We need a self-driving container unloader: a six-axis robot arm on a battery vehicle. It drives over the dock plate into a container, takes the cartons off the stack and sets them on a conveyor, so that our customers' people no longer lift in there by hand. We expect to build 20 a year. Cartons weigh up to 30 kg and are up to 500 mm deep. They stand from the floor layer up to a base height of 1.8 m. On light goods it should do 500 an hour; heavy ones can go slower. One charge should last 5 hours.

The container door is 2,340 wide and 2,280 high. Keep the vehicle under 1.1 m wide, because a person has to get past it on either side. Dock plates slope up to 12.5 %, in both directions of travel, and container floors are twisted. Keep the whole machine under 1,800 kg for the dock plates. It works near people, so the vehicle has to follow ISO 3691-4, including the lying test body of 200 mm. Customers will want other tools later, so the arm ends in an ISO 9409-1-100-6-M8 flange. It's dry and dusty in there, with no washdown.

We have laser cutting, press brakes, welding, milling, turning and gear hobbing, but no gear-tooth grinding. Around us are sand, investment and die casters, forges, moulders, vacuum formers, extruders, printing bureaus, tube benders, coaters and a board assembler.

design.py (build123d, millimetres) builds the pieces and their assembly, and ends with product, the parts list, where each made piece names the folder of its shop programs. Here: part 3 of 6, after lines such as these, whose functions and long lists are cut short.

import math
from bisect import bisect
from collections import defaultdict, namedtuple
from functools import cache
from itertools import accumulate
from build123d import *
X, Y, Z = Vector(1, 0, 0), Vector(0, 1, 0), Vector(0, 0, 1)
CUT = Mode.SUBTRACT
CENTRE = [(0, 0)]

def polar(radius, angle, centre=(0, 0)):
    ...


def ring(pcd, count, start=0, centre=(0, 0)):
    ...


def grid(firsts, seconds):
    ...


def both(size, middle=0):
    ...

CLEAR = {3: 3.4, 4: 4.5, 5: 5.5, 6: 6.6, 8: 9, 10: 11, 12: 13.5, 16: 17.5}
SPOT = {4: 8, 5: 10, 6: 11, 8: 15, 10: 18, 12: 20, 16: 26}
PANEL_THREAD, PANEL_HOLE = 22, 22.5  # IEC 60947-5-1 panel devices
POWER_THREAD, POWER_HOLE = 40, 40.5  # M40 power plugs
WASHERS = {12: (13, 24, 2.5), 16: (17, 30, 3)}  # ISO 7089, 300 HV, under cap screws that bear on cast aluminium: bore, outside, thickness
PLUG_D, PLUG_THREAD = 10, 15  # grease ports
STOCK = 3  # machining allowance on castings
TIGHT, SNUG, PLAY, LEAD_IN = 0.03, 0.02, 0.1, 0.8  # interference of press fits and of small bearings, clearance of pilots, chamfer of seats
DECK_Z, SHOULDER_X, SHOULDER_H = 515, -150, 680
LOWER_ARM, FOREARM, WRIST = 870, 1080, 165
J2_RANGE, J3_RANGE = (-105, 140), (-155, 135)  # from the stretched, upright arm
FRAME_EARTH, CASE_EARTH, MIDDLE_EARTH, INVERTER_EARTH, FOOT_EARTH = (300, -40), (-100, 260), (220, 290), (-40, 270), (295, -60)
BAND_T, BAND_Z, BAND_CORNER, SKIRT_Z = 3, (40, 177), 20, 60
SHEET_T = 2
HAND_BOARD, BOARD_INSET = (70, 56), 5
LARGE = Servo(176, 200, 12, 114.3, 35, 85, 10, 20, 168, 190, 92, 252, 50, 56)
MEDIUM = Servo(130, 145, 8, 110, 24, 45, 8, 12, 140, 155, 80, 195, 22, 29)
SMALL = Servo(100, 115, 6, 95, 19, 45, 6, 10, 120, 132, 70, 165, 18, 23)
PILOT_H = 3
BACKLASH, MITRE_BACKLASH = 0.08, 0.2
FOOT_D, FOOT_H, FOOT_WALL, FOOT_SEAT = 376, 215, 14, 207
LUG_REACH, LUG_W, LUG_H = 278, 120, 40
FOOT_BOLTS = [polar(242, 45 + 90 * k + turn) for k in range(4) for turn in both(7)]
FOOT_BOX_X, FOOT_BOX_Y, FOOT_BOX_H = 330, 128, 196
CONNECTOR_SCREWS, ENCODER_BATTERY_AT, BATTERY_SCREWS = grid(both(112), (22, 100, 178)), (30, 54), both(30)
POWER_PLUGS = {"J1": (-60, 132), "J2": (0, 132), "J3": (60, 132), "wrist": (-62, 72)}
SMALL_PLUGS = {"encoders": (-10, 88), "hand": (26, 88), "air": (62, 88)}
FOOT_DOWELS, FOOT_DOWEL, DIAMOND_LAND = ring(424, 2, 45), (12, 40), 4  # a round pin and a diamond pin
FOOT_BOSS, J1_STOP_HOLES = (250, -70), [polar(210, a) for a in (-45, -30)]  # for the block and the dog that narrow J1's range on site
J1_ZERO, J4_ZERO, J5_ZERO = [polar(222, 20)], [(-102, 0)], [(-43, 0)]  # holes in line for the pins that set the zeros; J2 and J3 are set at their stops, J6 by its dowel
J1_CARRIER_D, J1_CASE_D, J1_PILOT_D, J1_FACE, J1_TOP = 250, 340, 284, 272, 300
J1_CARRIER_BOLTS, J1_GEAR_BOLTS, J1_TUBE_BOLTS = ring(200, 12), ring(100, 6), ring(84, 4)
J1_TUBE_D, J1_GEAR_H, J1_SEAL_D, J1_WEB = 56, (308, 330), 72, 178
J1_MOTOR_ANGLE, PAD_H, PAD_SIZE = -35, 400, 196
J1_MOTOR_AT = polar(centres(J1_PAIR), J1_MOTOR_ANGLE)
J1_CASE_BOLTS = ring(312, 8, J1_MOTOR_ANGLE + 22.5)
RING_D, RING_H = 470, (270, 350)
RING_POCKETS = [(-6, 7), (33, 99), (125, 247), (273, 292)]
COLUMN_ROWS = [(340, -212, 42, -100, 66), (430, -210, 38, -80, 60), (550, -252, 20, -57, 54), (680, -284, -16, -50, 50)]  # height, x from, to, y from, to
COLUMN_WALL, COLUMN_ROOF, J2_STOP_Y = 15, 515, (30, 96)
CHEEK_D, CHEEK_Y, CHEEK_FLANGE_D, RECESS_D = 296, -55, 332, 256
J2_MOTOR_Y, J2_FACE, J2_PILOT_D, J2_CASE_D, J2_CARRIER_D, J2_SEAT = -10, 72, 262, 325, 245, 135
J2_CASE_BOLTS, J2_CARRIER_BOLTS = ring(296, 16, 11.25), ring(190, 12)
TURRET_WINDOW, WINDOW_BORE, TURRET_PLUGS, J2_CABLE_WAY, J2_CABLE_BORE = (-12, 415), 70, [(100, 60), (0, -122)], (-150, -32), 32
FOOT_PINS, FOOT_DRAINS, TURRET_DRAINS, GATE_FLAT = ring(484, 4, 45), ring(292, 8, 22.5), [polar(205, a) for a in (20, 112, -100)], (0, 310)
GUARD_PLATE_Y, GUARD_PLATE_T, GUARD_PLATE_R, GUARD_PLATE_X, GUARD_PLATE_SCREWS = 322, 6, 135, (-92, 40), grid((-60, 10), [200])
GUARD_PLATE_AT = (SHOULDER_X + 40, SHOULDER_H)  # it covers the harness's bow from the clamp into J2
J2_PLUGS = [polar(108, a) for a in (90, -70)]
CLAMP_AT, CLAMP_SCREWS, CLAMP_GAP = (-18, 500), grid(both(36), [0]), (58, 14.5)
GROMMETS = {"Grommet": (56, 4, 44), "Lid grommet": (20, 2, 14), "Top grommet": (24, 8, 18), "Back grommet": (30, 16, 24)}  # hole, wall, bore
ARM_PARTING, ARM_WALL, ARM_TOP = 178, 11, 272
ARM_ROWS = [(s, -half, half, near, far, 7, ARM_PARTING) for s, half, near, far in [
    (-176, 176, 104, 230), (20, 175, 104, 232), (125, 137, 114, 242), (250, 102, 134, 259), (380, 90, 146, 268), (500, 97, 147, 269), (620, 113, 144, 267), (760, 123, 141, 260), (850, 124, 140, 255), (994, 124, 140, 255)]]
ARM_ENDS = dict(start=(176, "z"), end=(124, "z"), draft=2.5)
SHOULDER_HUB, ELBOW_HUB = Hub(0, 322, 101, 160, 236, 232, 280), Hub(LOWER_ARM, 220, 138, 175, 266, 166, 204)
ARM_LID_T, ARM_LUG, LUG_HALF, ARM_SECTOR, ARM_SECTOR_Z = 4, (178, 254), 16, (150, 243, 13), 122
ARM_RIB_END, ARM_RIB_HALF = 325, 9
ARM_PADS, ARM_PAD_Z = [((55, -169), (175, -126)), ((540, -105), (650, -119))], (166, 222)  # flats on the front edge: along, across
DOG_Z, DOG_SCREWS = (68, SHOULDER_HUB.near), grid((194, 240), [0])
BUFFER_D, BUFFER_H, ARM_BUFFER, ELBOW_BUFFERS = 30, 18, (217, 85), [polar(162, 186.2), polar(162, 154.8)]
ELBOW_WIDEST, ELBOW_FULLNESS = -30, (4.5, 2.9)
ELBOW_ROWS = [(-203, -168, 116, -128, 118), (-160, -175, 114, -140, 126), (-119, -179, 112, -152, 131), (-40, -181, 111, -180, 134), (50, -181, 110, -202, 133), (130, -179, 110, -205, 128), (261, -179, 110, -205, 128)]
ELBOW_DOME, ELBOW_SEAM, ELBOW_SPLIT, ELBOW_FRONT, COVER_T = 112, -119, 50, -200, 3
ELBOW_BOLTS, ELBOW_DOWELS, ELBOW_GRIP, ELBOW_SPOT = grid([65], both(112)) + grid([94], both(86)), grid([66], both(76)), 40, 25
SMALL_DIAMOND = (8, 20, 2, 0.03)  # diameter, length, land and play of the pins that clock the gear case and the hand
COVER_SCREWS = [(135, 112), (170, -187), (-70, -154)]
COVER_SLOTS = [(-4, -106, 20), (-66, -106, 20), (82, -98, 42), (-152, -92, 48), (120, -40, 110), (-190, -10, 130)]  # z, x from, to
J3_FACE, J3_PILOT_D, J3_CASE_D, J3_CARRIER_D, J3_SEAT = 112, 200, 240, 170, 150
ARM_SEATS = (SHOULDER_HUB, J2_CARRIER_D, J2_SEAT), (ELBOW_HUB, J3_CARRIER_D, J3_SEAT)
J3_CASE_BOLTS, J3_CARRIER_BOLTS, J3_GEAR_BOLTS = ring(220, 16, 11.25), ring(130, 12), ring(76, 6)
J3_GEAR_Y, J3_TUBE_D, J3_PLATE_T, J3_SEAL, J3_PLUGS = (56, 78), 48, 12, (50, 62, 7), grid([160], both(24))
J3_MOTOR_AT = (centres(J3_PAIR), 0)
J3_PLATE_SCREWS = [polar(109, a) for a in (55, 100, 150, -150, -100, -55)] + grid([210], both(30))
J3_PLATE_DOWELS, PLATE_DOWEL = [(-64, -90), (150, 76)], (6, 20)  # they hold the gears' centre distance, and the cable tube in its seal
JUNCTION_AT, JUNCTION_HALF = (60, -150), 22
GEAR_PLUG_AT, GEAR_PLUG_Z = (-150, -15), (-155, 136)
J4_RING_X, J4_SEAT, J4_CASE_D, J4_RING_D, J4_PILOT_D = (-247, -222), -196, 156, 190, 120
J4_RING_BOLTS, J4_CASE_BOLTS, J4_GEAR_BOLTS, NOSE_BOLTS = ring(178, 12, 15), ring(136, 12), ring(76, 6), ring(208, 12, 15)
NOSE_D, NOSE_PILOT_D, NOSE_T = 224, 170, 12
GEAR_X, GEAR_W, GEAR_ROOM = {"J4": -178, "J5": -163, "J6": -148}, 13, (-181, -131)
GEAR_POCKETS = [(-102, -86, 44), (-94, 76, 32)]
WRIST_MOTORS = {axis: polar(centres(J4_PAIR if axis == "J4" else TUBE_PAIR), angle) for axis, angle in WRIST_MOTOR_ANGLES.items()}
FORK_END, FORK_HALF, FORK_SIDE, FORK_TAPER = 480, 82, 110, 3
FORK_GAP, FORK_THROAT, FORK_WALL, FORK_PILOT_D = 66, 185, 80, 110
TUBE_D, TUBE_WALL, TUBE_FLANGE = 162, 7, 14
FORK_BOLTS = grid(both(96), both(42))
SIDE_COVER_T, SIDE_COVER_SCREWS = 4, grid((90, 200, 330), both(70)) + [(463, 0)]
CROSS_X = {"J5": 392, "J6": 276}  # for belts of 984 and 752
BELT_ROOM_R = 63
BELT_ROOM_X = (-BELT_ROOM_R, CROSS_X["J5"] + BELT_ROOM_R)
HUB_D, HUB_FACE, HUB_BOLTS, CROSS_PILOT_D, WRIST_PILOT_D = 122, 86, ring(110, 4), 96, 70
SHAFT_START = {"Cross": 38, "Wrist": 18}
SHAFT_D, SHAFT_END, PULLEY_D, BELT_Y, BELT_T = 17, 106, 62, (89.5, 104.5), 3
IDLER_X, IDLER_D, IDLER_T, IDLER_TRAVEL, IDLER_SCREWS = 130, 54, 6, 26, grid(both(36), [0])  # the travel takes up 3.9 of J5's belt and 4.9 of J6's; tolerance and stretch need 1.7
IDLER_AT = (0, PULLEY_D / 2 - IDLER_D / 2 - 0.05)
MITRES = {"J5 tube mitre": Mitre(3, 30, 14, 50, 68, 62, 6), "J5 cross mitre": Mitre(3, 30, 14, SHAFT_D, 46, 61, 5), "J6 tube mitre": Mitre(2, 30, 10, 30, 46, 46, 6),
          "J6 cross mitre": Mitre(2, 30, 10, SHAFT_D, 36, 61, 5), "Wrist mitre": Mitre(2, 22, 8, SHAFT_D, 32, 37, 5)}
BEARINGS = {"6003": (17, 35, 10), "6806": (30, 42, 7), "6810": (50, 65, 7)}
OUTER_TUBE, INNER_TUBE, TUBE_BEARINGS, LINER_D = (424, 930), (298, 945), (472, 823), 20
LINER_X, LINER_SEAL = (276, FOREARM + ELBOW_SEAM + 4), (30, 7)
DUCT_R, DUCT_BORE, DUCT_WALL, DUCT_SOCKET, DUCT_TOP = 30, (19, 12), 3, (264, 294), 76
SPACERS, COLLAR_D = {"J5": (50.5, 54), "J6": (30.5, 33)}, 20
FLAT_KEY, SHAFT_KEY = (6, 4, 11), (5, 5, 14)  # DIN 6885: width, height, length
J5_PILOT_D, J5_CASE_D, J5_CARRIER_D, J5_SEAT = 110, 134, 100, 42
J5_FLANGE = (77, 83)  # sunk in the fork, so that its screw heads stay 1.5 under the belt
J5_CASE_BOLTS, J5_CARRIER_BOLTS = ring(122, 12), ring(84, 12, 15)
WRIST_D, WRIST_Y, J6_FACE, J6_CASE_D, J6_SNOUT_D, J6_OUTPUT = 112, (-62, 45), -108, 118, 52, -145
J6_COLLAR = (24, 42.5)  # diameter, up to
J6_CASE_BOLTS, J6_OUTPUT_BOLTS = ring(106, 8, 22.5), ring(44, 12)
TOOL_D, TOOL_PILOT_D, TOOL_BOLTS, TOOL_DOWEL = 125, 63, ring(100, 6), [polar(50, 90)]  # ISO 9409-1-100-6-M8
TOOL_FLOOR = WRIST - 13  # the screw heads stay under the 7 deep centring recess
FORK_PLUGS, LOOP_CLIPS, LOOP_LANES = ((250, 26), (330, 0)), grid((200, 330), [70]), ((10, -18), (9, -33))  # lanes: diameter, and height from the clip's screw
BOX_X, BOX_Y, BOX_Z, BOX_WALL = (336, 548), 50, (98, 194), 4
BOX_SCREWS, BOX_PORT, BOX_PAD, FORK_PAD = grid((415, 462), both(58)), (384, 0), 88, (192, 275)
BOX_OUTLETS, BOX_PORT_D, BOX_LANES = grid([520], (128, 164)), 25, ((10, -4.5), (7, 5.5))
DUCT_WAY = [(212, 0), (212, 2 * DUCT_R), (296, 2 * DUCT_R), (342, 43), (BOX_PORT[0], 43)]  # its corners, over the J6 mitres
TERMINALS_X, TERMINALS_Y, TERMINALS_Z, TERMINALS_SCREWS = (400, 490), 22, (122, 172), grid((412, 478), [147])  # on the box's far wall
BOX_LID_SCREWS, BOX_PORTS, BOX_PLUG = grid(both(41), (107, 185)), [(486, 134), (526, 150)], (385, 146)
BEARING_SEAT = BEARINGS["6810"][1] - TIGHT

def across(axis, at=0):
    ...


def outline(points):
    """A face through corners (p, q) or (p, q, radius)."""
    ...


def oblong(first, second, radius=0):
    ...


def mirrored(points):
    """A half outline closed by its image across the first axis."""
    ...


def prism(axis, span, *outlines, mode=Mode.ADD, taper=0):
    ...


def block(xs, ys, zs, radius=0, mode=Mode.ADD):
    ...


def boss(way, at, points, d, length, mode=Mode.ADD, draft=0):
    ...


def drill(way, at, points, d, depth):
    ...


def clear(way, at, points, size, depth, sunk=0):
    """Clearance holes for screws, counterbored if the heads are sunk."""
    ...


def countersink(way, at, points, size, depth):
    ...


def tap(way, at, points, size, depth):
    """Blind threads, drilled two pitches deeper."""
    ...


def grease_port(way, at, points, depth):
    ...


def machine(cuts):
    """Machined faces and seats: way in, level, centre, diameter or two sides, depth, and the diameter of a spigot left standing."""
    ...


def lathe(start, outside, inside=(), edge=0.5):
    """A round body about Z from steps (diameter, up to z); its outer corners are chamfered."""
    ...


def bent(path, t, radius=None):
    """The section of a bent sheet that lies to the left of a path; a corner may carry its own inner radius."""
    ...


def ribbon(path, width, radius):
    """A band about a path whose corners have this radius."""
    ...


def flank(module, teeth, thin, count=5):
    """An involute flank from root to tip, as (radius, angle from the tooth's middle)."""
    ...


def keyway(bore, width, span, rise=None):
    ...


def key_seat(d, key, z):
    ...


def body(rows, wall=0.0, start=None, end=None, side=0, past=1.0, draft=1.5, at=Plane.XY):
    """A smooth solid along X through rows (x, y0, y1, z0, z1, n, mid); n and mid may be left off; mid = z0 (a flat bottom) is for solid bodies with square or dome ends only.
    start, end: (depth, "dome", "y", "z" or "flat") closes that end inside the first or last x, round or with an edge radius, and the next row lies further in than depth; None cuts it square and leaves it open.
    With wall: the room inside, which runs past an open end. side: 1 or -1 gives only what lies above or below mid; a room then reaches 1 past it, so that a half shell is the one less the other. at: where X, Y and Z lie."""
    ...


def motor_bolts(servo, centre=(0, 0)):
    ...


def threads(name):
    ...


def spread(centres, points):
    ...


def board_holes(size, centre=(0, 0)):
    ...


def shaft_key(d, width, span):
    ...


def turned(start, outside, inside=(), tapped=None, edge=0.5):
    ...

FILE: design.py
def make_j6_reducer_input():
    """Its collar sets the mitre's cone distance and takes its thrust."""
    with BuildPart() as shaft:
        lathe(18, [(SHAFT_D, MITRES["Wrist mitre"].back), (J6_COLLAR[0], J6_COLLAR[1]), (SHAFT_D, 111.9)])
        shaft_key(SHAFT_D, SHAFT_KEY[0], both(SHAFT_KEY[2] / 2, 27))
    return shaft.part


# Castings: a body with its machining stock, the rooms that cores leave, and the machined faces

def cast(outer, rooms, cuts):
    add(outer)
    add(rooms, mode=CUT)
    machine(cuts)


def turned_by(points, angle):
    return [(*polar(math.hypot(p, q), math.degrees(math.atan2(q, p)) + angle), *rest) for p, q, *rest in points]


@cache
def foot_body():
    with BuildPart() as foot:
        boss(Z, -STOCK, CENTRE, FOOT_D, 182, draft=1)
        boss(Z, 170, CENTRE, FOOT_D - 14, 28, draft=3)
        boss(Z, 190, CENTRE, J1_CASE_D - 4, FOOT_H + STOCK - 190, draft=3)
        lug = [(150, -LUG_W / 2), (LUG_REACH, -LUG_W / 2, 36), (LUG_REACH, LUG_W / 2, 36), (150, LUG_W / 2)]
        prism(Z, (-STOCK, LUG_H + STOCK), *(turned_by(lug, 45 + 90 * k) for k in range(4)), taper=3)
        prism(Z, (-STOCK, 78), *(turned_by(oblong((150, 208), both(46), 14), 45 + 90 * k) for k in (1, 2)), taper=4)
        prism(Z, (-STOCK, FOOT_BOX_H), oblong((100, FOOT_BOX_X + 9), both(FOOT_BOX_Y + 4)), taper=1.2)
        split(bisect_by=across(X, FOOT_BOX_X), keep=Keep.BOTTOM)
        boss(Z, FOOT_BOX_H - 1, [FOOT_BOSS], 84, FOOT_H + 1 - FOOT_BOX_H, draft=4)
        prism(Z, (-STOCK, 212), turned_by(oblong((172, 198), both(16), 8), -72), taper=1.2)
    return foot.part


@cache
def foot_rooms():
    with BuildPart() as room:
        boss(Z, -40, CENTRE, FOOT_D - 2 * FOOT_WALL - 2, 40 + J1_WEB - STOCK, draft=1)
        fillet(room.edges().sort_by(Axis.Z)[-1], 14)
        prism(X, (100, FOOT_BOX_X - 16), oblong(both(FOOT_BOX_Y - FOOT_WALL), (12, J1_WEB - STOCK - 1), 14))
        prism(X, (100, FOOT_BOX_X + 40), oblong(both(96), (36, 164), 14))
        boss(Z, 100, CENTRE, J1_TUBE_D - 2 * STOCK, 150)
    return room.part


def foot_cuts():
    top = FOOT_H + STOCK
    return [(Z, -STOCK, (55, 0), (600, 500), STOCK), (Z, J1_WEB - STOCK, (0, 0), 228, STOCK), (-Z, top, (0, 0), J1_CASE_D + 2, STOCK), (-Z, FOOT_H, (0, 0), J1_CARRIER_D, FOOT_H - FOOT_SEAT),
            (-Z, FOOT_SEAT, (0, 0), J1_TUBE_D, FOOT_SEAT - J1_WEB), *((-Z, LUG_H + STOCK, at, 32, STOCK) for at in FOOT_BOLTS)]


def make_foot():
    with BuildPart() as foot:
        cast(foot_body(), foot_rooms(), foot_cuts())
        clear(Z, 0, FOOT_BOLTS, 16, LUG_H)
        clear(Z, J1_WEB, J1_CARRIER_BOLTS, 12, FOOT_SEAT - J1_WEB)
        drill(Z, 0, FOOT_PINS + FOOT_DRAINS, 9, FOOT_H)
        tap(Z, J1_WEB, J1_TUBE_BOLTS, 6, 15)
        tap(-X, FOOT_BOX_X, CONNECTOR_SCREWS, 5, 11)
        drill(Z, 0, [FOOT_EARTH], 6, 13)
        drill(Z, 0, FOOT_DOWELS, FOOT_DOWEL[0], FOOT_DOWEL[1] / 2 + 2)
        tap(-Z, FOOT_H, spread([FOOT_BOSS], grid(both(20), [0])), 12, 20)
        drill(-Z, FOOT_BOX_H, J1_ZERO, 8, 12)
    return foot.part


def battery_screws():
    return spread([ENCODER_BATTERY_AT], grid(BATTERY_SCREWS, [0]))


def make_connector_plate():
    with BuildPart() as plate:
        prism(X, (0, BAND_T), oblong(both(FOOT_BOX_Y - 6), (10, 190), 6))
        clear(X, 0, CONNECTOR_SCREWS, 5, BAND_T)
        drill(X, 0, POWER_PLUGS.values(), POWER_HOLE, BAND_T)
        drill(X, 0, SMALL_PLUGS.values(), PANEL_HOLE, BAND_T)
        clear(X, 0, battery_screws(), 4, BAND_T)
    return plate.part


def make_encoder_battery():
    with BuildPart() as holder:
        prism(X, (-26, 0), oblong(both(42), both(16), 3))
        threads("Encoder battery")
    return holder.part


def make_j1_cable_tube():
    with BuildPart() as tube:
        lathe(J1_WEB - 8, [(98, J1_WEB), (J1_TUBE_D - 0.06, RING_H[1] + 2)], [(48, RING_H[1] + 2)], edge=1)
        clear(Z, J1_WEB - 8, J1_TUBE_BOLTS, 6, 8)
    return tube.part


def make_j1_lip_seal():
    return turned(0, [(J1_SEAL_D, 8)], [(64, 5), (J1_TUBE_D - 0.6, 8)])


def stop_face(angle, way):
    """Two points of the face on the turret that the lower arm's buffer meets, 1 degree past its range."""
    reach = way * (LUG_HALF + BUFFER_H)
    return [(SHOULDER_X + p, SHOULDER_H + q) for p, q in turned_by([(ARM_LUG[0] - 28, reach), (ARM_LUG[1] + 4, reach)], 90 + angle + way)]


def column(wall, rows):
    return Solid.make_loft([(Plane.XY.offset(h) * outline(oblong((x0 + wall, x1 - wall), (y0 + wall, y1 - wall), 26 - wall))).outer_wire() for h, x0, x1, y0, y1 in rows])


@cache
def turret_body():
    axis, (low, top) = [(SHOULDER_X, SHOULDER_H)], RING_H
    with BuildPart() as turret:
        boss(Z, low - 1, CENTRE, RING_D, top - low + 1, draft=1)
        fillet(turret.edges().filter_by(GeomType.CIRCLE), 7)
        with BuildSketch(Plane.XY.offset(low - 1)):
            for start, end in RING_POCKETS:
                SlotArc(Edge.make_circle(199, start_angle=start, end_angle=end), 42)
        extrude(amount=57, taper=3, mode=CUT)
        add(column(0, COLUMN_ROWS))
        boss(-Y, J2_FACE, axis, CHEEK_D + 6, J2_FACE - CHEEK_Y, draft=1.5)
        boss(Y, 42, axis, CHEEK_FLANGE_D, J2_FACE + STOCK - 42)
        prism(X, (-64, -38), [(-60, top - 5), (-186, top - 5), (-182, 415, 40), (-112, 552), (-50, 552)])
        boss(Z, top - 5, [J1_MOTOR_AT], 168, PAD_H - top)
        block(both(PAD_SIZE / 2 - 4, J1_MOTOR_AT[0] + 4), both(PAD_SIZE / 2, J1_MOTOR_AT[1]), (PAD_H - 24, PAD_H + STOCK), 24)
        prism(Y, J2_STOP_Y, [*stop_face(J2_RANGE[1], 1), (-288, 420, 12), (-205, top - 5), (-110, top - 5), (-110, 560)], [*stop_face(J2_RANGE[0], -1), (58, 545, 12), (-20, 500), (-60, 560)])
        prism(Y, (90, 168), [(-148, 476, 12), (-266, 380, 16), (-150, top - 5), (-95, top - 5), (-95, 476, 12)])
    return turret.part


@cache
def turret_rooms():
    axis = [(SHOULDER_X, SHOULDER_H)]
    with BuildPart() as room:
        add(column(COLUMN_WALL, [(RING_H[1] + 2, -210, 42, -96, 65), COLUMN_ROWS[1], (COLUMN_ROOF, -238, 27, -62, 56)]))
        boss(Y, 0, [TURRET_WINDOW], WINDOW_BORE, 130)
        prism(Y, (20, 153), [(-143, 462, 10), (-230, 391, 10), (-155, 364, 10), (-115, 364, 10), (-115, 462, 10)])
        prism(Y, (-40, 38), [(-85, 500), (12, 500), (-6, 592, 6), (-25, 595, 6), (-85, 545, 10)])
        boss(Z, 500, [J2_CABLE_WAY], J2_CABLE_BORE, 70)
        boss(Z, RING_H[0] - 40, CENTRE, J1_PILOT_D - 12, J1_GEAR_H[1] + 44 - RING_H[0])
        boss(Z, J1_GEAR_H[1], CENTRE, J1_TUBE_D + 4, 40)
        boss(Z, J1_GEAR_H[0] - 4, [J1_MOTOR_AT], 86, 140)
        boss(-Y, J2_MOTOR_Y - STOCK, axis, RECESS_D, 90)
        boss(Y, J2_MOTOR_Y - 10, axis, LARGE.pilot - 8, 80)
        boss(Y, 41, axis, J2_PILOT_D - 2 * STOCK, 90)
    return room.part


def turret_cuts():
    axis, low = (SHOULDER_X, SHOULDER_H), RING_H[0] - 1
    return [(Z, low, (0, 0), J1_CASE_D + 6, J1_FACE - low), (Z, J1_FACE, (0, 0), J1_PILOT_D, J1_TOP + 3 - J1_FACE), (Z, J1_GEAR_H[1] + 4, (0, 0), J1_SEAL_D, 10),
            (-Z, PAD_H + STOCK, (J1_MOTOR_AT[0] + 14, J1_MOTOR_AT[1]), (PAD_SIZE + 12, PAD_SIZE + 22), STOCK), (-Z, PAD_H, J1_MOTOR_AT, LARGE.pilot, 6),
            (-Y, J2_STOP_Y[1], axis, CHEEK_FLANGE_D + 4, J2_STOP_Y[1] - J2_FACE), (-Y, J2_FACE, axis, J2_PILOT_D, J2_FACE - 38),
            (-Y, RING_D / 2 + 5, GATE_FLAT, (70, 100), 7), (Y, J2_MOTOR_Y - STOCK, axis, RECESS_D - 8, STOCK), (Y, J2_MOTOR_Y, axis, LARGE.pilot, 6)]


def j2_bolts(points):
    return [(SHOULDER_X + p, SHOULDER_H + q) for p, q in points]


def make_turret():
    with BuildPart() as turret:
        cast(turret_body(), turret_rooms(), turret_cuts())
        tap(Z, J1_FACE, J1_CASE_BOLTS, 12, 24)
        tap(-Z, PAD_H, motor_bolts(LARGE, J1_MOTOR_AT), LARGE.bolt, 18)
        tap(-Y, J2_FACE, j2_bolts(J2_CASE_BOLTS), 10, 22.5)
        tap(Y, J2_MOTOR_Y, j2_bolts(motor_bolts(LARGE)), LARGE.bolt, 20)
        drill(-Z, RING_H[1], TURRET_PLUGS, PLUG_D, 17)
        grease_port(Y, J2_MOTOR_Y, j2_bolts(J2_PLUGS), J2_FACE - J2_MOTOR_Y)
        tap(Z, RING_H[0] - 1, J1_STOP_HOLES, 12, 20)
        drill(-Z, RING_H[1], J1_ZERO, 8, RING_H[1] - RING_H[0] + 1)
        tap(-Z, RING_H[1], GUARD_PLATE_SCREWS, 8, 16)
        drill(-Z, RING_H[1], TURRET_DRAINS, 9, RING_H[1] - RING_H[0] + 1)
    return turret.part


def make_harness_guard():
    floor, far, (front, rear) = RING_H[1], GUARD_PLATE_Y + GUARD_PLATE_T, GUARD_PLATE_X

    def tangent(x, side):
        run, rise = x - GUARD_PLATE_AT[0], floor + 20 - GUARD_PLATE_AT[1]
        return polar(GUARD_PLATE_R, math.degrees(math.atan2(rise, run) + side * math.acos(GUARD_PLATE_R / math.hypot(run, rise))), GUARD_PLATE_AT)

    with BuildPart() as guard:
        prism(X, GUARD_PLATE_X, bent([(184, floor), (far, floor), (far, floor + 20)], GUARD_PLATE_T))
        prism(Y, (GUARD_PLATE_Y, far), [(front, floor + 20), (rear, floor + 20), tangent(rear, 1), tangent(front, -1)])
        boss(Y, GUARD_PLATE_Y, [GUARD_PLATE_AT], 2 * GUARD_PLATE_R, GUARD_PLATE_T)
        clear(Z, floor, GUARD_PLATE_SCREWS, 8, GUARD_PLATE_T)
        clear(Y, GUARD_PLATE_Y, clamp_screws(), 5, GUARD_PLATE_T)
    return guard.part


def clamp_screws():
    return [(CLAMP_AT[0] + p, CLAMP_AT[1] + q) for p, q in CLAMP_SCREWS]


def make_cable_clamp():
    width, depth = CLAMP_GAP
    with BuildPart() as clamp:
        block(both(width / 2 + 14), (-19, 0), both(10), 3)
        block(both(width / 2), (-depth, 0), both(10), mode=CUT)
        threads("Cable clamp")
    return clamp.part


def make_column_sleeve():
    return turned(0, [(J2_CABLE_BORE + 1, 22)], [(J2_CABLE_BORE - 6, 22)], edge=1)


def make_window_sleeve():
    return turned(42, [(WINDOW_BORE + 1, 64)], [(WINDOW_BORE - 10, 64)], edge=1.5)


@cache
def lower_arm_body():
    """X along the arm, Z along the joints. Both far rims are cast to one level, on which the arm lies for its first cut."""
    inner, outer, spread = ARM_SECTOR
    with BuildPart() as arm:
        add(body(ARM_ROWS, **ARM_ENDS))
        for hub in (SHOULDER_HUB, ELBOW_HUB):
            boss(-Z, ARM_PARTING - 8, [(hub.at, 0)], hub.boss + 4, ARM_PARTING - 8 - hub.near + STOCK, draft=2)
            boss(Z, ARM_PARTING + 8, [(hub.at, 0)], hub.lid + 14, ARM_TOP - ARM_PARTING - 8, draft=2)
        for hub, carrier, seat in ARM_SEATS:
            boss(Z, hub.near - STOCK, [(hub.at, 0)], carrier - 2 * STOCK, seat - hub.near, CUT, 3)
        prism(Z, (ARM_PARTING - 10, DOG_Z[1] - STOCK), oblong(ARM_LUG, both(LUG_HALF + 5), 8), taper=1.5)
        root, crest = oblong((ARM_LUG[1] - 20, ARM_RIB_END), both(ARM_RIB_HALF), 4), oblong((ARM_LUG[1] - 20, ARM_LUG[1] - 4), both(ARM_RIB_HALF - 2), 4)
        loft([across(Z, 146) * outline(root), across(Z, DOG_Z[1] + 3) * outline(crest)])
        for (s, y), (t, v) in ARM_PADS:
            for z in ARM_PAD_Z:
                prism(Z, (ARM_PARTING, z), [(s, y, 3), (t, v, 3), (t, v + 24), (s, y + 24)], taper=2)
        prism(Z, (ARM_PARTING - 10, ARM_SECTOR_Z), [polar(r, 180 + a, (LOWER_ARM, 0)) for r, a in ((inner, -spread), (outer, -spread), (outer + 4, 0), (outer, spread), (inner, spread))], taper=2)
    return arm.part


@cache
def lower_arm_rooms():
    with BuildPart() as room:
        add(body(ARM_ROWS, ARM_WALL, **ARM_ENDS))
        for hub in (SHOULDER_HUB, ELBOW_HUB):
            boss(Z, 90, [(hub.at, 0)], hub.boss - 30, hub.web + STOCK - 90, CUT)
            boss(Z, hub.far - 18, [(hub.at, 0)], hub.lid, 60, CUT)
            boss(Z, hub.web + 12, [(hub.at, 0)], hub.opening, ARM_TOP + 20 - hub.web)
        boss(Z, 100, [(LOWER_ARM, 0)], 60, 100)
    return room.part


def lower_arm_cuts():
    cuts = []
    for hub, carrier, seat in ARM_SEATS:
        at = (hub.at, 0)
        cuts += [(Z, hub.near - STOCK, at, hub.boss + 8, STOCK), (Z, hub.near, at, carrier, seat - hub.near), (-Z, ARM_TOP, at, hub.lid + 16, ARM_TOP - hub.far), (-Z, hub.web + STOCK, at, hub.opening - 6, STOCK)]
    return cuts + [(Z, DOG_Z[1] - STOCK, (sum(ARM_LUG) / 2, 0), (ARM_LUG[1] - ARM_LUG[0], 44), STOCK)]


def lid_screws(hub, at=0):
    return ring((hub.opening + hub.lid) / 2, 6, 0, (at, 0))


def make_lower_arm():
    with BuildPart() as arm:
        cast(lower_arm_body(), lower_arm_rooms(), lower_arm_cuts())
        clear(Z, J2_SEAT, J2_CARRIER_BOLTS, 16, SHOULDER_HUB.web - J2_SEAT)
        clear(Z, J3_SEAT, [(LOWER_ARM + p, q) for p, q in J3_CARRIER_BOLTS], 12, ELBOW_HUB.web - J3_SEAT)
        for hub in (SHOULDER_HUB, ELBOW_HUB):
            tap(-Z, hub.far, lid_screws(hub, hub.at), 5, 11)
        tap(Z, DOG_Z[1], DOG_SCREWS, 10, 21)
    return arm.part


def make_stop_dog():
    low, top = DOG_Z
    with BuildPart() as dog:
        block((ARM_LUG[0] + 2, ARM_LUG[1]), both(LUG_HALF), DOG_Z)
        clear(Z, low, DOG_SCREWS, 10, top - low, 11)
        drill(Y, -LUG_HALF, [ARM_BUFFER], 8, 2 * LUG_HALF)
    return dog.part


def hub_lid(hub, port):
    with BuildPart() as lid:
        with BuildSketch():
            Circle(hub.lid / 2)
            if port:
                Circle(port / 2, mode=CUT)
        extrude(amount=ARM_LID_T)
        clear(Z, 0, lid_screws(hub), 5, ARM_LID_T)
    return lid.part


def make_shoulder_lid():
    return hub_lid(SHOULDER_HUB, GROMMETS["Grommet"][0])


def make_elbow_lid():
    return hub_lid(ELBOW_HUB, 0)


def grommet(name):
    hole, wall, bore = GROMMETS[name]
    return turned(-2, [(hole + 1.8, 0), (hole, wall), (hole + 6, wall + 2)], [(bore, wall + 2)], edge=0.8)


def make_grommet():
    return grommet("Grommet")


def make_lid_grommet():
    return grommet("Lid grommet")


def make_top_grommet():
    return grommet("Top grommet")


def make_back_grommet():
    return grommet("Back grommet")


def make_stop_collar():
    return turned(0, [(BUFFER_D, BUFFER_H)], [(CLEAR[12], 8), (SPOT[12], BUFFER_H)], edge=1)


def make_buffer():
    return turned(-12, [(8, 0), (BUFFER_D, BUFFER_H)], edge=1)


@cache
def elbow_shape(wall=0):
    rows = [(x, -z1, -z0, y0, y1, ELBOW_FULLNESS, ELBOW_WIDEST) for x, y0, y1, z0, z1 in ELBOW_ROWS]
    return body(rows, wall, start=(24, "flat"), end=(ELBOW_DOME, "dome"), at=Plane((0, 0, 0), X, Y))


@cache
def elbow_housing_body():
    with BuildPart() as housing:
        add(elbow_shape())
        boss(Y, ELBOW_SPLIT - STOCK, CENTRE, J3_CASE_D + 11, J3_FACE + 2 * STOCK - ELBOW_SPLIT, draft=1.2)
        boss(X, ELBOW_SEAM - STOCK, ELBOW_BOLTS, 30, 44)
        block((ELBOW_SEAM - STOCK, 300), (ELBOW_SPLIT - STOCK, 130), both(250), mode=Mode.INTERSECT)
    return housing.part


@cache
def elbow_housing_rooms():
    with BuildPart() as room:
        boss(Y, 10, CENTRE, J3_PILOT_D - 2 * STOCK, 140)
        boss(Y, 10, [J3_MOTOR_AT], 96, 75)
    return room.part


def elbow_housing_cuts():
    return [(Y, ELBOW_SPLIT - STOCK, (70, -36), (410, 410), STOCK), (-Y, J3_FACE + STOCK, (0, 0), J3_CASE_D + 14, STOCK), (-Y, J3_FACE, (0, 0), J3_PILOT_D, J3_FACE - ELBOW_SPLIT),
            (X, ELBOW_SEAM - STOCK, (81, -10), (96, 310), STOCK), *((-Y, J3_FACE, at, 25, J3_FACE - ELBOW_SPLIT - 8) for at in COVER_SCREWS)]


def make_elbow_housing():
    with BuildPart() as housing:
        cast(elbow_housing_body(), elbow_housing_rooms(), elbow_housing_cuts())
        tap(-Y, J3_FACE, J3_CASE_BOLTS, 8, 19)
        tap(Y, ELBOW_SPLIT, J3_PLATE_SCREWS, 6, 15)
        drill(Y, ELBOW_SPLIT, J3_PLATE_DOWELS, PLATE_DOWEL[0], PLATE_DOWEL[1] / 2 + 3)
        tap(Y, ELBOW_SPLIT, grid(both(30, JUNCTION_AT[0]), [JUNCTION_AT[1]]), 5, 12)
        clear(Y, ELBOW_SPLIT, COVER_SCREWS, 4, 8)
        tap(X, ELBOW_SEAM, ELBOW_BOLTS, 12, 31)
        grease_port(-Y, J3_FACE, J3_PLUGS, 28)
        drill(X, ELBOW_SEAM, ELBOW_DOWELS, 8, 13)
    return housing.part


def make_j3_motor_plate():
    near = ELBOW_SPLIT - J3_PLATE_T
    with BuildPart() as plate:
        prism(Y, (near, ELBOW_SPLIT), mirrored([(-117, 72, 30), (-60, 117, 40), (66, 117, 60), (220, 68, 15)]))
        machine(j3_motor_plate_cuts())
        countersink(Y, near, J3_PLATE_SCREWS, 6, J3_PLATE_T)
        drill(Y, near, J3_PLATE_DOWELS, PLATE_DOWEL[0], J3_PLATE_T)
        drill(Y, near, motor_bolts(MEDIUM, J3_MOTOR_AT), MEDIUM.bolt, J3_PLATE_T)
    return plate.part


def j3_motor_plate_cuts():
    return [(Y, ELBOW_SPLIT - J3_PLATE_T, at, d, J3_PLATE_T) for at, d in (((0, 0), J3_TUBE_D), (J3_MOTOR_AT, MEDIUM.pilot))]


def make_j3_cable_tube():
    near = ELBOW_SPLIT - J3_PLATE_T
    return turned(near, [(J3_TUBE_D + 2 * TIGHT, ELBOW_SPLIT), (J3_SEAL[0], J3_SEAT + 10)], [(J3_TUBE_D - 5, J3_SEAT + 10)], edge=0.8)


def make_j3_lip_seal():
    bore, d, width = J3_SEAL
    return turned(0, [(d, width)], [(bore + 6, width - 3), (bore - 0.6, width)])


def make_junction_block():
    with BuildPart() as junction:
        prism(Y, (-4, 0), oblong(both(38), both(16), 3))
        prism(Y, (-60, -4), oblong(both(23), both(JUNCTION_HALF), 3))
        clear(-Y, 0, grid(both(30), [0]), 5, 4)
    return junction.part


def make_elbow_cover():
    with BuildPart() as cover:
        add(elbow_shape())
        add(elbow_shape(COVER_T), mode=CUT)
        boss(-Y, ELBOW_SPLIT, COVER_SCREWS, 18, 14)
        block((ELBOW_SEAM + 0.5, 300), (-250, ELBOW_SPLIT), both(250), mode=Mode.INTERSECT)
        for z, start, end in COVER_SLOTS:
            prism(Y, (-200, ELBOW_WIDEST - 20), oblong((start, end), both(5, z), 4.5), mode=CUT)
        drill(-Y, ELBOW_SPLIT, COVER_SCREWS, 2.8, 14)
    return cover.part


@cache
def gear_case_body():
    front = ELBOW_FRONT - STOCK
    with BuildPart() as case:
        add(elbow_shape())
        boss(-X, front + 45, CENTRE, NOSE_D + 6, 46, draft=1.2)
        boss(-X, ELBOW_SEAM + STOCK, ELBOW_BOLTS, 36, ELBOW_SEAM + STOCK - front + 1, draft=1.2)
        prism(X, (ELBOW_SEAM + STOCK, GEAR_PLUG_AT[0] - 18), oblong(both(15, GEAR_PLUG_AT[1]), GEAR_PLUG_Z, 5), taper=1.2)
        boss(-X, ELBOW_SEAM + STOCK, [(-172, -22)], 32, 68, draft=1.2)
        boss(Y, 90, ELBOW_BUFFERS, BUFFER_D + 6, 26 + STOCK)
        block((front - 1, ELBOW_SEAM + STOCK), both(250), both(250), mode=Mode.INTERSECT)
    return case.part


def pinion_room(axis):
    return 88 if axis == "J4" else 56


@cache
def gear_case_rooms():
    front, back = GEAR_ROOM
    with BuildPart() as room:
        boss(X, ELBOW_FRONT - 40, CENTRE, NOSE_PILOT_D - 2 * STOCK, 40 + front - ELBOW_FRONT)
        boss(X, front, CENTRE, NOSE_PILOT_D + 2, back - front)
        for axis, at in WRIST_MOTORS.items():
            boss(X, front, [at], pinion_room(axis), ELBOW_SEAM + 40 - front)
        for y, z, d in GEAR_POCKETS:
            boss(X, front, [(y, z)], d, ELBOW_SEAM + 40 - front)
    return room.part


def gear_case_cuts():
    front = ELBOW_FRONT - STOCK - 1
    return [(X, front, (-24, -4), (310, 280), ELBOW_FRONT - front), (X, ELBOW_FRONT, (0, 0), NOSE_PILOT_D, GEAR_ROOM[0] - ELBOW_FRONT), *((X, ELBOW_FRONT, at, ELBOW_SPOT, ELBOW_SEAM - ELBOW_GRIP - ELBOW_FRONT) for at in ELBOW_BOLTS),
            (-X, ELBOW_SEAM + STOCK, (-35, -10), (330, 310), STOCK), *((-X, ELBOW_SEAM, at, SMALL.pilot, PILOT_H + 1) for at in WRIST_MOTORS.values()),
            (-X, ELBOW_SEAM, (0, 0), *LINER_SEAL), *((-Y, 116 + STOCK, at, BUFFER_D + 10, STOCK) for at in ELBOW_BUFFERS)]


def make_gear_case():
    with BuildPart() as case:
        cast(gear_case_body(), gear_case_rooms(), gear_case_cuts())
        tap(X, ELBOW_FRONT, NOSE_BOLTS, 6, 15)
        clear(-X, ELBOW_SEAM, ELBOW_BOLTS, 12, ELBOW_GRIP)
        for way, z in zip((Z, -Z), GEAR_PLUG_Z):
            grease_port(way, z, [GEAR_PLUG_AT], 62)
        drill(-X, ELBOW_SEAM, ELBOW_DOWELS, 8, 13)
        drill(-X, ELBOW_SEAM, CENTRE, LINER_D + 1, 13)
        tap(-X, ELBOW_SEAM, [p for at in WRIST_MOTORS.values() for p in motor_bolts(SMALL, at)], SMALL.bolt, 13)
        tap(-Y, 116, ELBOW_BUFFERS, 12, 15)
    return case.part


def make_nose_ring():
    back = J4_SEAT + 10
    with BuildPart() as nose:
        lathe(J4_RING_X[1] + 1, [(196, ELBOW_FRONT - NOSE_T), (NOSE_D, ELBOW_FRONT), (NOSE_PILOT_D - PLAY, back)], [(J4_CASE_D + 0.04, J4_SEAT), (96, back)], edge=1)
        clear(Z, ELBOW_FRONT - NOSE_T, NOSE_BOLTS, 6, NOSE_T)
        clear(Z, J4_SEAT, J4_CASE_BOLTS, 6, 10)
        drill(Z, ELBOW_FRONT - NOSE_T, J4_ZERO, 4, NOSE_T)
    return nose.part


def fork_section():
    side = FORK_HALF - FORK_SIDE * math.tan(math.radians(FORK_TAPER))
    return [(FORK_SIDE, -side, 10), (FORK_SIDE, side, 10), (0, FORK_HALF, 200), (-FORK_SIDE, side, 10), (-FORK_SIDE, -side, 10), (0, -FORK_HALF, 200)]


@cache
def forearm_tube_body():
    end = FOREARM + J4_RING_X[0]
    with BuildPart() as tube:
        boss(X, FORK_END, CENTRE, TUBE_D, end - FORK_END)
        prism(X, (FORK_END - STOCK, FORK_END + TUBE_FLANGE), fork_section())
        boss(X, FORK_END - 10 - STOCK, CENTRE, FORK_PILOT_D + 2 * STOCK, 12)
        boss(X, end - 20, CENTRE, J4_RING_D + 2, 20 + STOCK)
        prism(X, (end - 20, end), oblong((-108, -90), both(18), 4))
    return tube.part


@cache
def forearm_tube_rooms():
    end = FOREARM + J4_RING_X[0]
    with BuildPart() as room:
        boss(X, FORK_END + TUBE_FLANGE, CENTRE, TUBE_D - 2 * TUBE_WALL, end - 20 - FORK_END - TUBE_FLANGE)
        fillet(room.edges().filter_by(GeomType.CIRCLE), 10)
        boss(X, FORK_END - 60, CENTRE, 59, end + 110 - FORK_END)
    return room.part

def forearm_tube_cuts():
    end, nose, seat, width = FOREARM + J4_RING_X[0], FORK_END - 10, BEARING_SEAT, BEARINGS["6810"][2]
    return [(X, nose - STOCK, (0, 0), FORK_PILOT_D + 12, STOCK), (X, nose, (0, 0), 290, 10, FORK_PILOT_D - PLAY), (X, nose, (0, 0), seat, TUBE_BEARINGS[0] + width - nose),
            (-X, end + STOCK, (0, 0), J4_RING_D + 12, STOCK), (-X, end, (0, 0), J4_PILOT_D, PILOT_H), (-X, end - PILOT_H, (0, 0), seat, width)]


def make_forearm_tube():
    with BuildPart() as tube:
        cast(forearm_tube_body(), forearm_tube_rooms(), forearm_tube_cuts())
        clear(X, FORK_END, FORK_BOLTS, 10, TUBE_FLANGE)
        clear(-X, FOREARM + J4_RING_X[0], J4_RING_BOLTS, 6, 20)
        drill(-X, FOREARM + J4_RING_X[0], J4_ZERO, 4, 20)
    return tube.part


@cache
def fork_body():
    profile = [(-FORK_HALF, -FORK_HALF, FORK_HALF), (FORK_END + 9, -FORK_HALF), (FORK_END + 9, FORK_HALF), (-FORK_HALF, FORK_HALF, FORK_HALF)]
    with BuildPart() as fork:
        for way in (1, -1):
            prism(Y, (0, way * (FORK_SIDE + STOCK)), profile, taper=FORK_TAPER)
        split(bisect_by=across(X, FORK_END + STOCK), keep=Keep.BOTTOM)
        block((BOX_X[0] + 8, FORK_END - 4), both(68), (70, BOX_PAD + STOCK), 10)
        block(FORK_PAD, both(40), (70, BOX_PAD), 10)
    return fork.part


@cache
def fork_rooms():
    with BuildPart() as room:
        prism(Z, both(120), [(-120, -FORK_GAP), (FORK_THROAT, -FORK_GAP, 14), (FORK_THROAT, FORK_GAP, 14), (-120, FORK_GAP)])
        prism(Y, both(68), oblong((FORK_THROAT + 10, FORK_END - 16), both(70), 18))
        boss(X, FORK_END - 30, CENTRE, FORK_PILOT_D - 2 * STOCK, 80)
        for way, at, d in ((Y, CROSS_X["J5"], CROSS_PILOT_D), (-Y, CROSS_X["J6"], CROSS_PILOT_D), (Y, 0, J5_PILOT_D), (-Y, 0, WRIST_PILOT_D)):
            boss(way, way.Y * 60, [(at, 0)], d - 2 * STOCK, 30)
        for way in (1, -1):
            prism(Y, (way * (FORK_WALL + STOCK), way * 150), oblong(BELT_ROOM_X, both(BELT_ROOM_R), BELT_ROOM_R))
    return room.part


def fork_cuts():
    cuts = [(-X, FORK_END + STOCK, (0, 4), (250, 196), STOCK), (-X, FORK_END, (0, 0), FORK_PILOT_D, 16), (-Z, BOX_PAD + STOCK, (410, 0), (160, 160), STOCK)]
    for way, seats in ((-Y, ((0, J5_CASE_D, J5_PILOT_D, J5_FLANGE[0]), (CROSS_X["J5"], HUB_D, CROSS_PILOT_D, FORK_WALL))), (Y, ((0, HUB_D, WRIST_PILOT_D, FORK_WALL), (CROSS_X["J6"], HUB_D, CROSS_PILOT_D, FORK_WALL)))):
        cuts.append((way, -way.Y * (FORK_SIDE + STOCK), (204, 0), (600, 180), STOCK))
        cuts.append((way, -way.Y * (FORK_WALL + STOCK), (IDLER_X, 0), 118, STOCK))
        for x, flange, pilot, floor in seats:
            cuts += [(way, -way.Y * FORK_SIDE, (x, 0), flange + 2, FORK_SIDE - floor), (way, -way.Y * floor, (x, 0), pilot, floor - FORK_GAP)]
    return cuts


def hub_bolts(x):
    return [(x + p, q) for p, q in HUB_BOLTS]


def idler_screws():
    return [(IDLER_X + p, q) for p, q in IDLER_SCREWS]


def make_fork():
    with BuildPart() as fork:
        cast(fork_body(), fork_rooms(), fork_cuts())
        tap(-X, FORK_END, FORK_BOLTS, 10, 19)
        drill(-Y, FORK_WALL, J5_CASE_BOLTS + hub_bolts(CROSS_X["J5"]) + idler_screws(), 5, FORK_WALL - FORK_GAP)
        drill(Y, -FORK_WALL, hub_bolts(0) + hub_bolts(CROSS_X["J6"]) + idler_screws(), 5, FORK_WALL - FORK_GAP)
        for way in (Y, -Y):
            tap(way, -way.Y * FORK_SIDE, SIDE_COVER_SCREWS, 4, 11)
        tap(-Z, BOX_PAD, BOX_SCREWS, 5, 12)
        drill(-Z, BOX_PAD, [BOX_PORT], BOX_PORT_D, 19)
        drill(-Z, BOX_PAD, FORK_PLUGS[:1], PLUG_D, 19)
        drill(Z, -FORK_HALF, FORK_PLUGS[1:], PLUG_D, 13)
        drill(Y, -FORK_WALL, J5_ZERO, 4, FORK_WALL - FORK_GAP)
    return fork.part


def make_side_cover():
    half = FORK_HALF - 6
    with BuildPart() as cover:
        prism(Y, (0, SIDE_COVER_T), [(-half, -half, half), (FORK_END - 8, -half, 48), (FORK_END - 8, half, 48), (-half, half, half)])
        countersink(-Y, SIDE_COVER_T, SIDE_COVER_SCREWS, 4, SIDE_COVER_T)
    return cover.part


@cache
def wrist_body_body():
    near, far = WRIST_Y
    with BuildPart() as wrist:
        boss(Y, 0, CENTRE, WRIST_D + 2, far + STOCK, draft=2)
        boss(-Y, 0, CENTRE, WRIST_D + 2, STOCK - near, draft=2)
        with BuildSketch(Plane.XY):
            Polygon((0, 0), (0, 42), (-58, 44), (-80, J6_CASE_D / 2 + 1), (J6_FACE - STOCK, J6_CASE_D / 2 + 1), (J6_FACE - STOCK, 0), align=None)
        revolve(axis=Axis.X)
    return wrist.part


@cache
def wrist_body_rooms():
    with BuildPart() as room:
        boss(-Y, 26, CENTRE, 58, 130)
        boss(-X, 0, CENTRE, J6_SNOUT_D - 2 * STOCK, 150)
    return room.part


def wrist_body_cuts():
    (near, far), seat, width = WRIST_Y, BEARING_SEAT, BEARINGS["6810"][2]
    return [(-Y, far + STOCK, (0, 0), WRIST_D + 4, STOCK), (-Y, far, (0, 0), J5_CARRIER_D, far - J5_SEAT), (Y, near - STOCK, (0, 0), WRIST_D + 4, STOCK), (Y, near, (0, 0), seat, width),
            (X, J6_FACE - STOCK, (0, 0), J6_CASE_D + 12, STOCK), (X, J6_FACE, (0, 0), J6_SNOUT_D, -J6_FACE - 12)]


def make_wrist_body():
    with BuildPart() as wrist:
        cast(wrist_body_body(), wrist_body_rooms(), wrist_body_cuts())
        tap(-Y, J5_SEAT, J5_CARRIER_BOLTS, 6, 13.5)
        tap(X, J6_FACE, J6_CASE_BOLTS, 5, 16)
        grease_port(-Z, WRIST_D / 2 + 1, CENTRE, 32)
        drill(Y, WRIST_Y[0], J5_ZERO, 4, 8)
    return wrist.part


def make_tool_flange():
    back = -J6_OUTPUT
    with BuildPart() as flange:
        lathe(back, [(TOOL_D, WRIST)], [(90.04, back + PILOT_H), (20, TOOL_FLOOR), (56, WRIST - 7), (TOOL_PILOT_D, WRIST)])
        clear(Z, back + PILOT_H, J6_OUTPUT_BOLTS, 6, TOOL_FLOOR - back - PILOT_H)
        tap(-Z, WRIST, TOOL_BOLTS, 8, 14.5)
        drill(-Z, WRIST, TOOL_DOWEL, 8, 11)
    return flange.part


# Wrist shafts, hubs, mitre gears and belts

def make_outer_tube():
    (front, back), (first, second), (bore, _, width), (_, seat, inner) = OUTER_TUBE, TUBE_BEARINGS, BEARINGS["6810"], BEARINGS["6806"]
    with BuildPart() as tube:
        lathe(front, [(bore, first + width), (bore + 4, second), (bore, back - GEAR_W), (48 - 0.04, back)], [(seat - SNUG, front + inner), (38, back - inner), (seat - SNUG, back)])
        for d, z in tube_keys("J5"):
            key_seat(d, FLAT_KEY, z)
    return tube.part


def make_inner_tube():
    (front, back), (bore, _, width) = INNER_TUBE, BEARINGS["6806"]
    with BuildPart() as tube:
        lathe(front, [(bore, OUTER_TUBE[0] + width), (bore + 3, OUTER_TUBE[1] - width), (bore, back - GEAR_W), (29 - 0.04, back)], [(22, back)])
        for d, z in tube_keys("J6"):
            key_seat(d, FLAT_KEY, z)
    return tube.part


def tube_keys(axis):
    (front, back), d, gear = (OUTER_TUBE, 50, 48) if axis == "J5" else (INNER_TUBE, 30, 29)
    return (d, front + 14), (gear, back - GEAR_W / 2)


def spacer_span(axis):
    """From the back of a tube's mitre to the inner ring of its bearing."""
    return CROSS_X[axis] + MITRES[f"{axis} tube mitre"].back, TUBE_BEARINGS[0] if axis == "J5" else OUTER_TUBE[0]


def mitre_spacer(axis):
    """It sets the mitre's cone distance and takes its thrust."""
    (start, end), (bore, d) = spacer_span(axis), SPACERS[axis]
    return turned(start, [(d, end)], [(bore, end)], edge=0)


def make_j5_spacer():
    return mitre_spacer("J5")


def make_j6_spacer():
    return mitre_spacer("J6")


def make_cable_liner():
    front, back = LINER_X
    return turned(front, [(LINER_D, back)], [(LINER_D - 2, back)], edge=0.3)


def make_liner_seal():
    d, width = LINER_SEAL
    return turned(0, [(d, width)], [(LINER_D + 5, width - 3), (LINER_D - 0.6, width)])


def make_cable_duct():
    """A closed way from the liner's front end to the port under the forearm box; its socket's shoulder covers the liner's rim."""
    (width, height), (start, mouth), under = DUCT_BORE, DUCT_SOCKET, 2 * DUCT_R + DUCT_BORE[1] / 2 + DUCT_WALL
    path = [(start + 4, 0), *DUCT_WAY, (BOX_PORT[0], DUCT_TOP)]
    with BuildPart() as duct:
        prism(Y, both(width / 2 + DUCT_WALL), ribbon(path, height + 2 * DUCT_WALL, DUCT_R))
        boss(X, start, CENTRE, LINER_D + 2 * DUCT_WALL + 3, mouth - start)
        boss(Z, under - 16, [BOX_PORT], BOX_PORT_D + 5, 16)
        prism(Y, both(width / 2), ribbon(path, height, DUCT_R), mode=CUT)
        block(both(20, BOX_PORT[0]), both(20), (under, DUCT_TOP), mode=CUT)
        boss(Z, under - 2, [BOX_PORT], BOX_PORT_D - 2 * PLAY, DUCT_TOP - under + 2)
        drill(-Z, DUCT_TOP, [BOX_PORT], BOX_PORT_D - 4, 16)
        drill(-X, mouth, CENTRE, LINER_D - 2, mouth - start - DUCT_WALL)
        drill(-X, mouth, CENTRE, LINER_D + 2 * PLAY, mouth - LINER_X[0])
        boss(-X, mouth, CENTRE, LINER_D + 3, 1.5, CUT, 45)
    return duct.part


def make_liner_bush():
    return turned(0, [(22 + 2 * TIGHT, 10)], [(LINER_D + 0.2, 10)], edge=0.3)


def shaft_keys(start):
    return start + 9, sum(BELT_Y) / 2


def keyed_shaft(start, gear):  # k5 under the bearings, which stop on its collar
    width = BEARINGS["6003"][2]
    with BuildPart() as shaft:
        lathe(start, [(SHAFT_D, MITRES[gear].back + width), (COLLAR_D, HUB_FACE - width), (SHAFT_D, SHAFT_END)])
        for z in shaft_keys(start):
            key_seat(SHAFT_D, (SHAFT_KEY[0], 6, SHAFT_KEY[2]), z)
    return shaft.part


def make_cross_shaft():
    return keyed_shaft(SHAFT_START["Cross"], "J5 cross mitre")


def make_wrist_shaft():
    return keyed_shaft(SHAFT_START["Wrist"], "Wrist mitre")


def bearing_hub(start, outside, zero=()):
    _, seat, width = BEARINGS["6003"]
    with BuildPart() as hub:
        lathe(start, [*outside, (HUB_D, HUB_FACE)], [(seat - SNUG, start + width), (seat - 4, HUB_FACE - width), (seat - SNUG, HUB_FACE)])
        clear(Z, FORK_WALL, HUB_BOLTS, 5, HUB_FACE - FORK_WALL)
        if zero:
            drill(Z, FORK_WALL, zero, 4, HUB_FACE - FORK_WALL)
    return hub.part


def make_cross_hub():
    return bearing_hub(MITRES["J5 cross mitre"].back, [(50, FORK_GAP + 2), (CROSS_PILOT_D - 0.04, FORK_WALL)])


def make_wrist_hub():
    return bearing_hub(MITRES["Wrist mitre"].back, [(BEARINGS["6810"][0], -WRIST_Y[0]), (54, FORK_GAP), (WRIST_PILOT_D - 0.04, FORK_WALL)], turned_by(J5_ZERO, 180))


def mitre(name):
    """A straight mitre gear with its apex at the origin; one tooth and the keyway lie toward +X."""
    module, count, face, bore, hub, back, key = MITRES[name]
    pitch, lean = module * count / 2, math.sqrt(0.5)
    cone = pitch / lean
    small, crown, heel = 1 - face / cone, (pitch + lean * module, pitch - lean * module), (pitch - 1.1 * module, pitch + 1.1 * module)
    side, half = flank(module, count / lean, MITRE_BACKLASH, 4), 180 / count
    side.append((side[-1][0] + module / 2, side[-1][1]))
    rays = [Vector(*polar(r * lean, s * (half - a / lean)), 2 * pitch - r * lean) for s in (1, -1) for r, a in side[::s]]
    ends = [Wire.make_polygon([ray * (reach / ray.dot(Vector(lean, 0, lean))) for ray in rays]) for reach in (cone - face - 2, cone + 2)]
    gap = Solid.make_loft(ends, True)
    with BuildPart() as gear:
        with BuildSketch(Plane.XZ):
            Polygon((bore / 2, small * heel[1]), (small * heel[0], small * heel[1]), (small * crown[0], small * crown[1]), crown, heel, (hub / 2, heel[1]), (hub / 2, back - 1), (bore / 2 + 2.8, back - 1), (bore / 2 + 2.8, back), (bore / 2, back), align=None)
        revolve(axis=Axis.Z)
        add([Rot(0, 0, half + 2 * half * k) * gap for k in range(count)], mode=CUT)
        keyway(bore, key, (0, back), 2)
        threads(name)
    return gear.part


def make_j5_tube_mitre():
    return mitre("J5 tube mitre")


def make_j5_cross_mitre():
    return mitre("J5 cross mitre")


def make_j6_tube_mitre():
    return mitre("J6 tube mitre")


def make_j6_cross_mitre():
    return mitre("J6 cross mitre")


def make_wrist_mitre():
    return mitre("Wrist mitre")


def toothed_pulley(name, rim):  # 8M, 25 teeth, drawn at the root of the belt
    near, far = BELT_Y
    with BuildPart() as pulley:
        lathe(HUB_FACE, [(22.4, near - 2), (PULLEY_D + 6, near - 0.5), (PULLEY_D, far + 0.5), (PULLEY_D + 2 * rim, SHAFT_END)][:4 if rim else 3], [(SHAFT_D, SHAFT_END if rim else far + 0.5)], edge=0)
        keyway(SHAFT_D, SHAFT_KEY[0], (HUB_FACE, SHAFT_END))
        threads(name)
    return pulley.part


def make_pulley():
    return toothed_pulley("Pulley", 3)


def make_plain_pulley():
    """Without an outer flange: the belt is hooked over the other pulley and slid onto this one."""
    return toothed_pulley("Plain pulley", 0)


def toothed_belt(span):
    with BuildPart() as belt:
        with BuildSketch(Plane.XY.offset(BELT_Y[0])):
            SlotCenterPoint((span / 2, 0), (span, 0), PULLEY_D + 2 * BELT_T)
            SlotCenterPoint((span / 2, 0), (span, 0), PULLEY_D, mode=CUT)
        extrude(amount=BELT_Y[1] - BELT_Y[0])
    return belt.part


def make_j5_belt():
    return toothed_belt(CROSS_X["J5"])


def make_j6_belt():
    return toothed_belt(CROSS_X["J6"])


def make_idler_plate():
    """Slid outward along its slots, it tightens the belt from inside."""
    with BuildPart() as plate:
        with BuildSketch():
            add(outline(oblong(both(IDLER_SCREWS[1][0] + 9), (-IDLER_TRAVEL - 9, IDLER_AT[1] + 11), 8)))
            with Locations(*[(p, q - IDLER_TRAVEL / 2) for p, q in IDLER_SCREWS]):
                SlotCenterToCenter(IDLER_TRAVEL, CLEAR[5], rotation=90, mode=CUT)
        extrude(amount=IDLER_T)
        drill(Z, 0, [IDLER_AT], 6, IDLER_T)
    return plate.part


def make_idler_stud():
    return turned(-IDLER_T, [(6, 0), (14, 2.4), (10, 19.6), (14, 22)], edge=0.3)


def make_idler_roller():  # 8M, 22 teeth, drawn at the root of the belt
    return turned(2.5, [(IDLER_D, 19.5)], [(10.1, 19.5)])


def bearing_ring(size, outer):
    bore, d, width = BEARINGS[size]
    middle, (near, far) = bore + (d - bore) / 3 + 0.1 * outer, both(1.5 + 0.05 * outer, width / 2)
    race = [(middle, near), (middle + 3, far), (middle, width)]
    return turned(0, [(d, width)], race, edge=0.3) if outer else turned(0, race, [(bore, width)], edge=0.3)


def make_bearing_6003_inner():
    return bearing_ring("6003", False)


def make_bearing_6003_outer():
    return bearing_ring("6003", True)


def make_bearing_6806_inner():
    return bearing_ring("6806", False)


def make_bearing_6806_outer():
    return bearing_ring("6806", True)


def make_bearing_6810_inner():
    return bearing_ring("6810", False)


def make_bearing_6810_outer():
    return bearing_ring("6810", True)


def parallel_key(width, height, length):
    with BuildPart() as key:
        prism(X, (0, height), oblong(both(width / 2), both(length / 2), width / 2))
    return key.part


def make_flat_key():
    return parallel_key(*FLAT_KEY)


def make_shaft_key():
    return parallel_key(*SHAFT_KEY)


def make_nut():
    with BuildPart() as nut:
        with BuildSketch():
            RegularPolygon(4, 6, major_radius=False)
            Circle(2.5, mode=CUT)
        extrude(amount=4.7)
        lathe(4.7, [(7, 6.2)], [(5, 6.2)], edge=0)
    return nut.part


def make_dowel():
    return turned(0, [(8, 20)])


def make_foot_dowel():
    return turned(0, [FOOT_DOWEL], edge=1)


def diamond_pin(d, length, land, play):
    """Its shank is pressed in. Its head is relieved along X, toward the round pin or pilot, and only sets the angle."""
    with BuildPart() as pin:
        lathe(0, [(d + 0.015, length / 2), (d - play, length)], edge=1)
        relief = [(land / 2, d / 2), (d, d / 2), (d, -d / 2), (land / 2, -d / 2), (0.4 * d, 0)]
        prism(Z, (length / 2, length), relief, turned_by(relief, 180), mode=CUT)
    return pin.part


def make_diamond_pin():
    return diamond_pin(*FOOT_DOWEL, DIAMOND_LAND, 0.01)  # m6 in the deck, g6 in the foot


def make_small_diamond_pin():
    return diamond_pin(*SMALL_DIAMOND)  # p6 in H7, so that it keeps its angle


def make_plate_dowel():
    return turned(0, [PLATE_DOWEL])


def make_washer(size):
    bore, d, t = WASHERS[size]
    return turned(0, [(d, t)], [(bore, t)], edge=0)


def make_box_seal():  # it grips the lines, so that J4 twists them along the liner
    with BuildPart() as seal:
        lathe(0, [(BOX_PORT_D + 2, 12)], edge=1.5)
        for d, y in BOX_LANES:
            drill(Z, 0, [(0, y)], d, 12)
    return seal.part


def make_loop_clip():
    with BuildPart() as clip:
        block(both(8), (0, 3), (-10, 8))
        prism(X, both(8), oblong((0, 16), (-42, -8), 2))
        for d, z in LOOP_LANES:
            drill(X, -8, [(8, z)], d, 16)
        clear(Y, 0, CENTRE, 4, 3)
    return clip.part


def make_forearm_box():
    (front, back), (low, top) = BOX_X, BOX_Z
    with BuildPart() as box:
        prism(X, BOX_X, oblong(both(BOX_Y), BOX_Z, 5))
        block((front + 10, FORK_END - 6), both(66), (BOX_PAD, BOX_PAD + 5), 8)
        block((front + 16, FORK_END - 12), both(36), (BOX_PAD, low + 1), 8)
        prism(X, (front, back - BOX_WALL), oblong(both(BOX_Y - BOX_WALL), (low + BOX_WALL, top - BOX_WALL), 2), mode=CUT)
        boss(X, front, BOX_LID_SCREWS, 13, 18)
        drill(X, front, BOX_LID_SCREWS, 2.8, 14)
        drill(Y, -BOX_Y, [*BOX_PORTS, BOX_PLUG], PANEL_HOLE, BOX_WALL)
        drill(-Y, BOX_Y, BOX_OUTLETS, PANEL_HOLE, BOX_WALL)
        clear(-Y, BOX_Y, TERMINALS_SCREWS, 4, BOX_WALL)
        drill(Z, BOX_PAD, [BOX_PORT], BOX_PORT_D, low + BOX_WALL - BOX_PAD)
        clear(Z, BOX_PAD, BOX_SCREWS, 5, 5)
    return box.part


def make_box_terminals():
    with BuildPart() as terminals:
        prism(Y, (TERMINALS_Y, BOX_Y - BOX_WALL), oblong(TERMINALS_X, TERMINALS_Z, 3))
        threads("Box terminals")
    return terminals.part


def make_box_lid():
    with BuildPart() as lid:
        prism(X, (-SHEET_T, 0), oblong(both(BOX_Y), BOX_Z, 5))
        drill(-X, 0, BOX_LID_SCREWS, 3.9, SHEET_T)
        drill(-X, 0, board_holes(HAND_BOARD, (0, sum(BOX_Z) / 2)), 4.2, SHEET_T)
    return lid.part
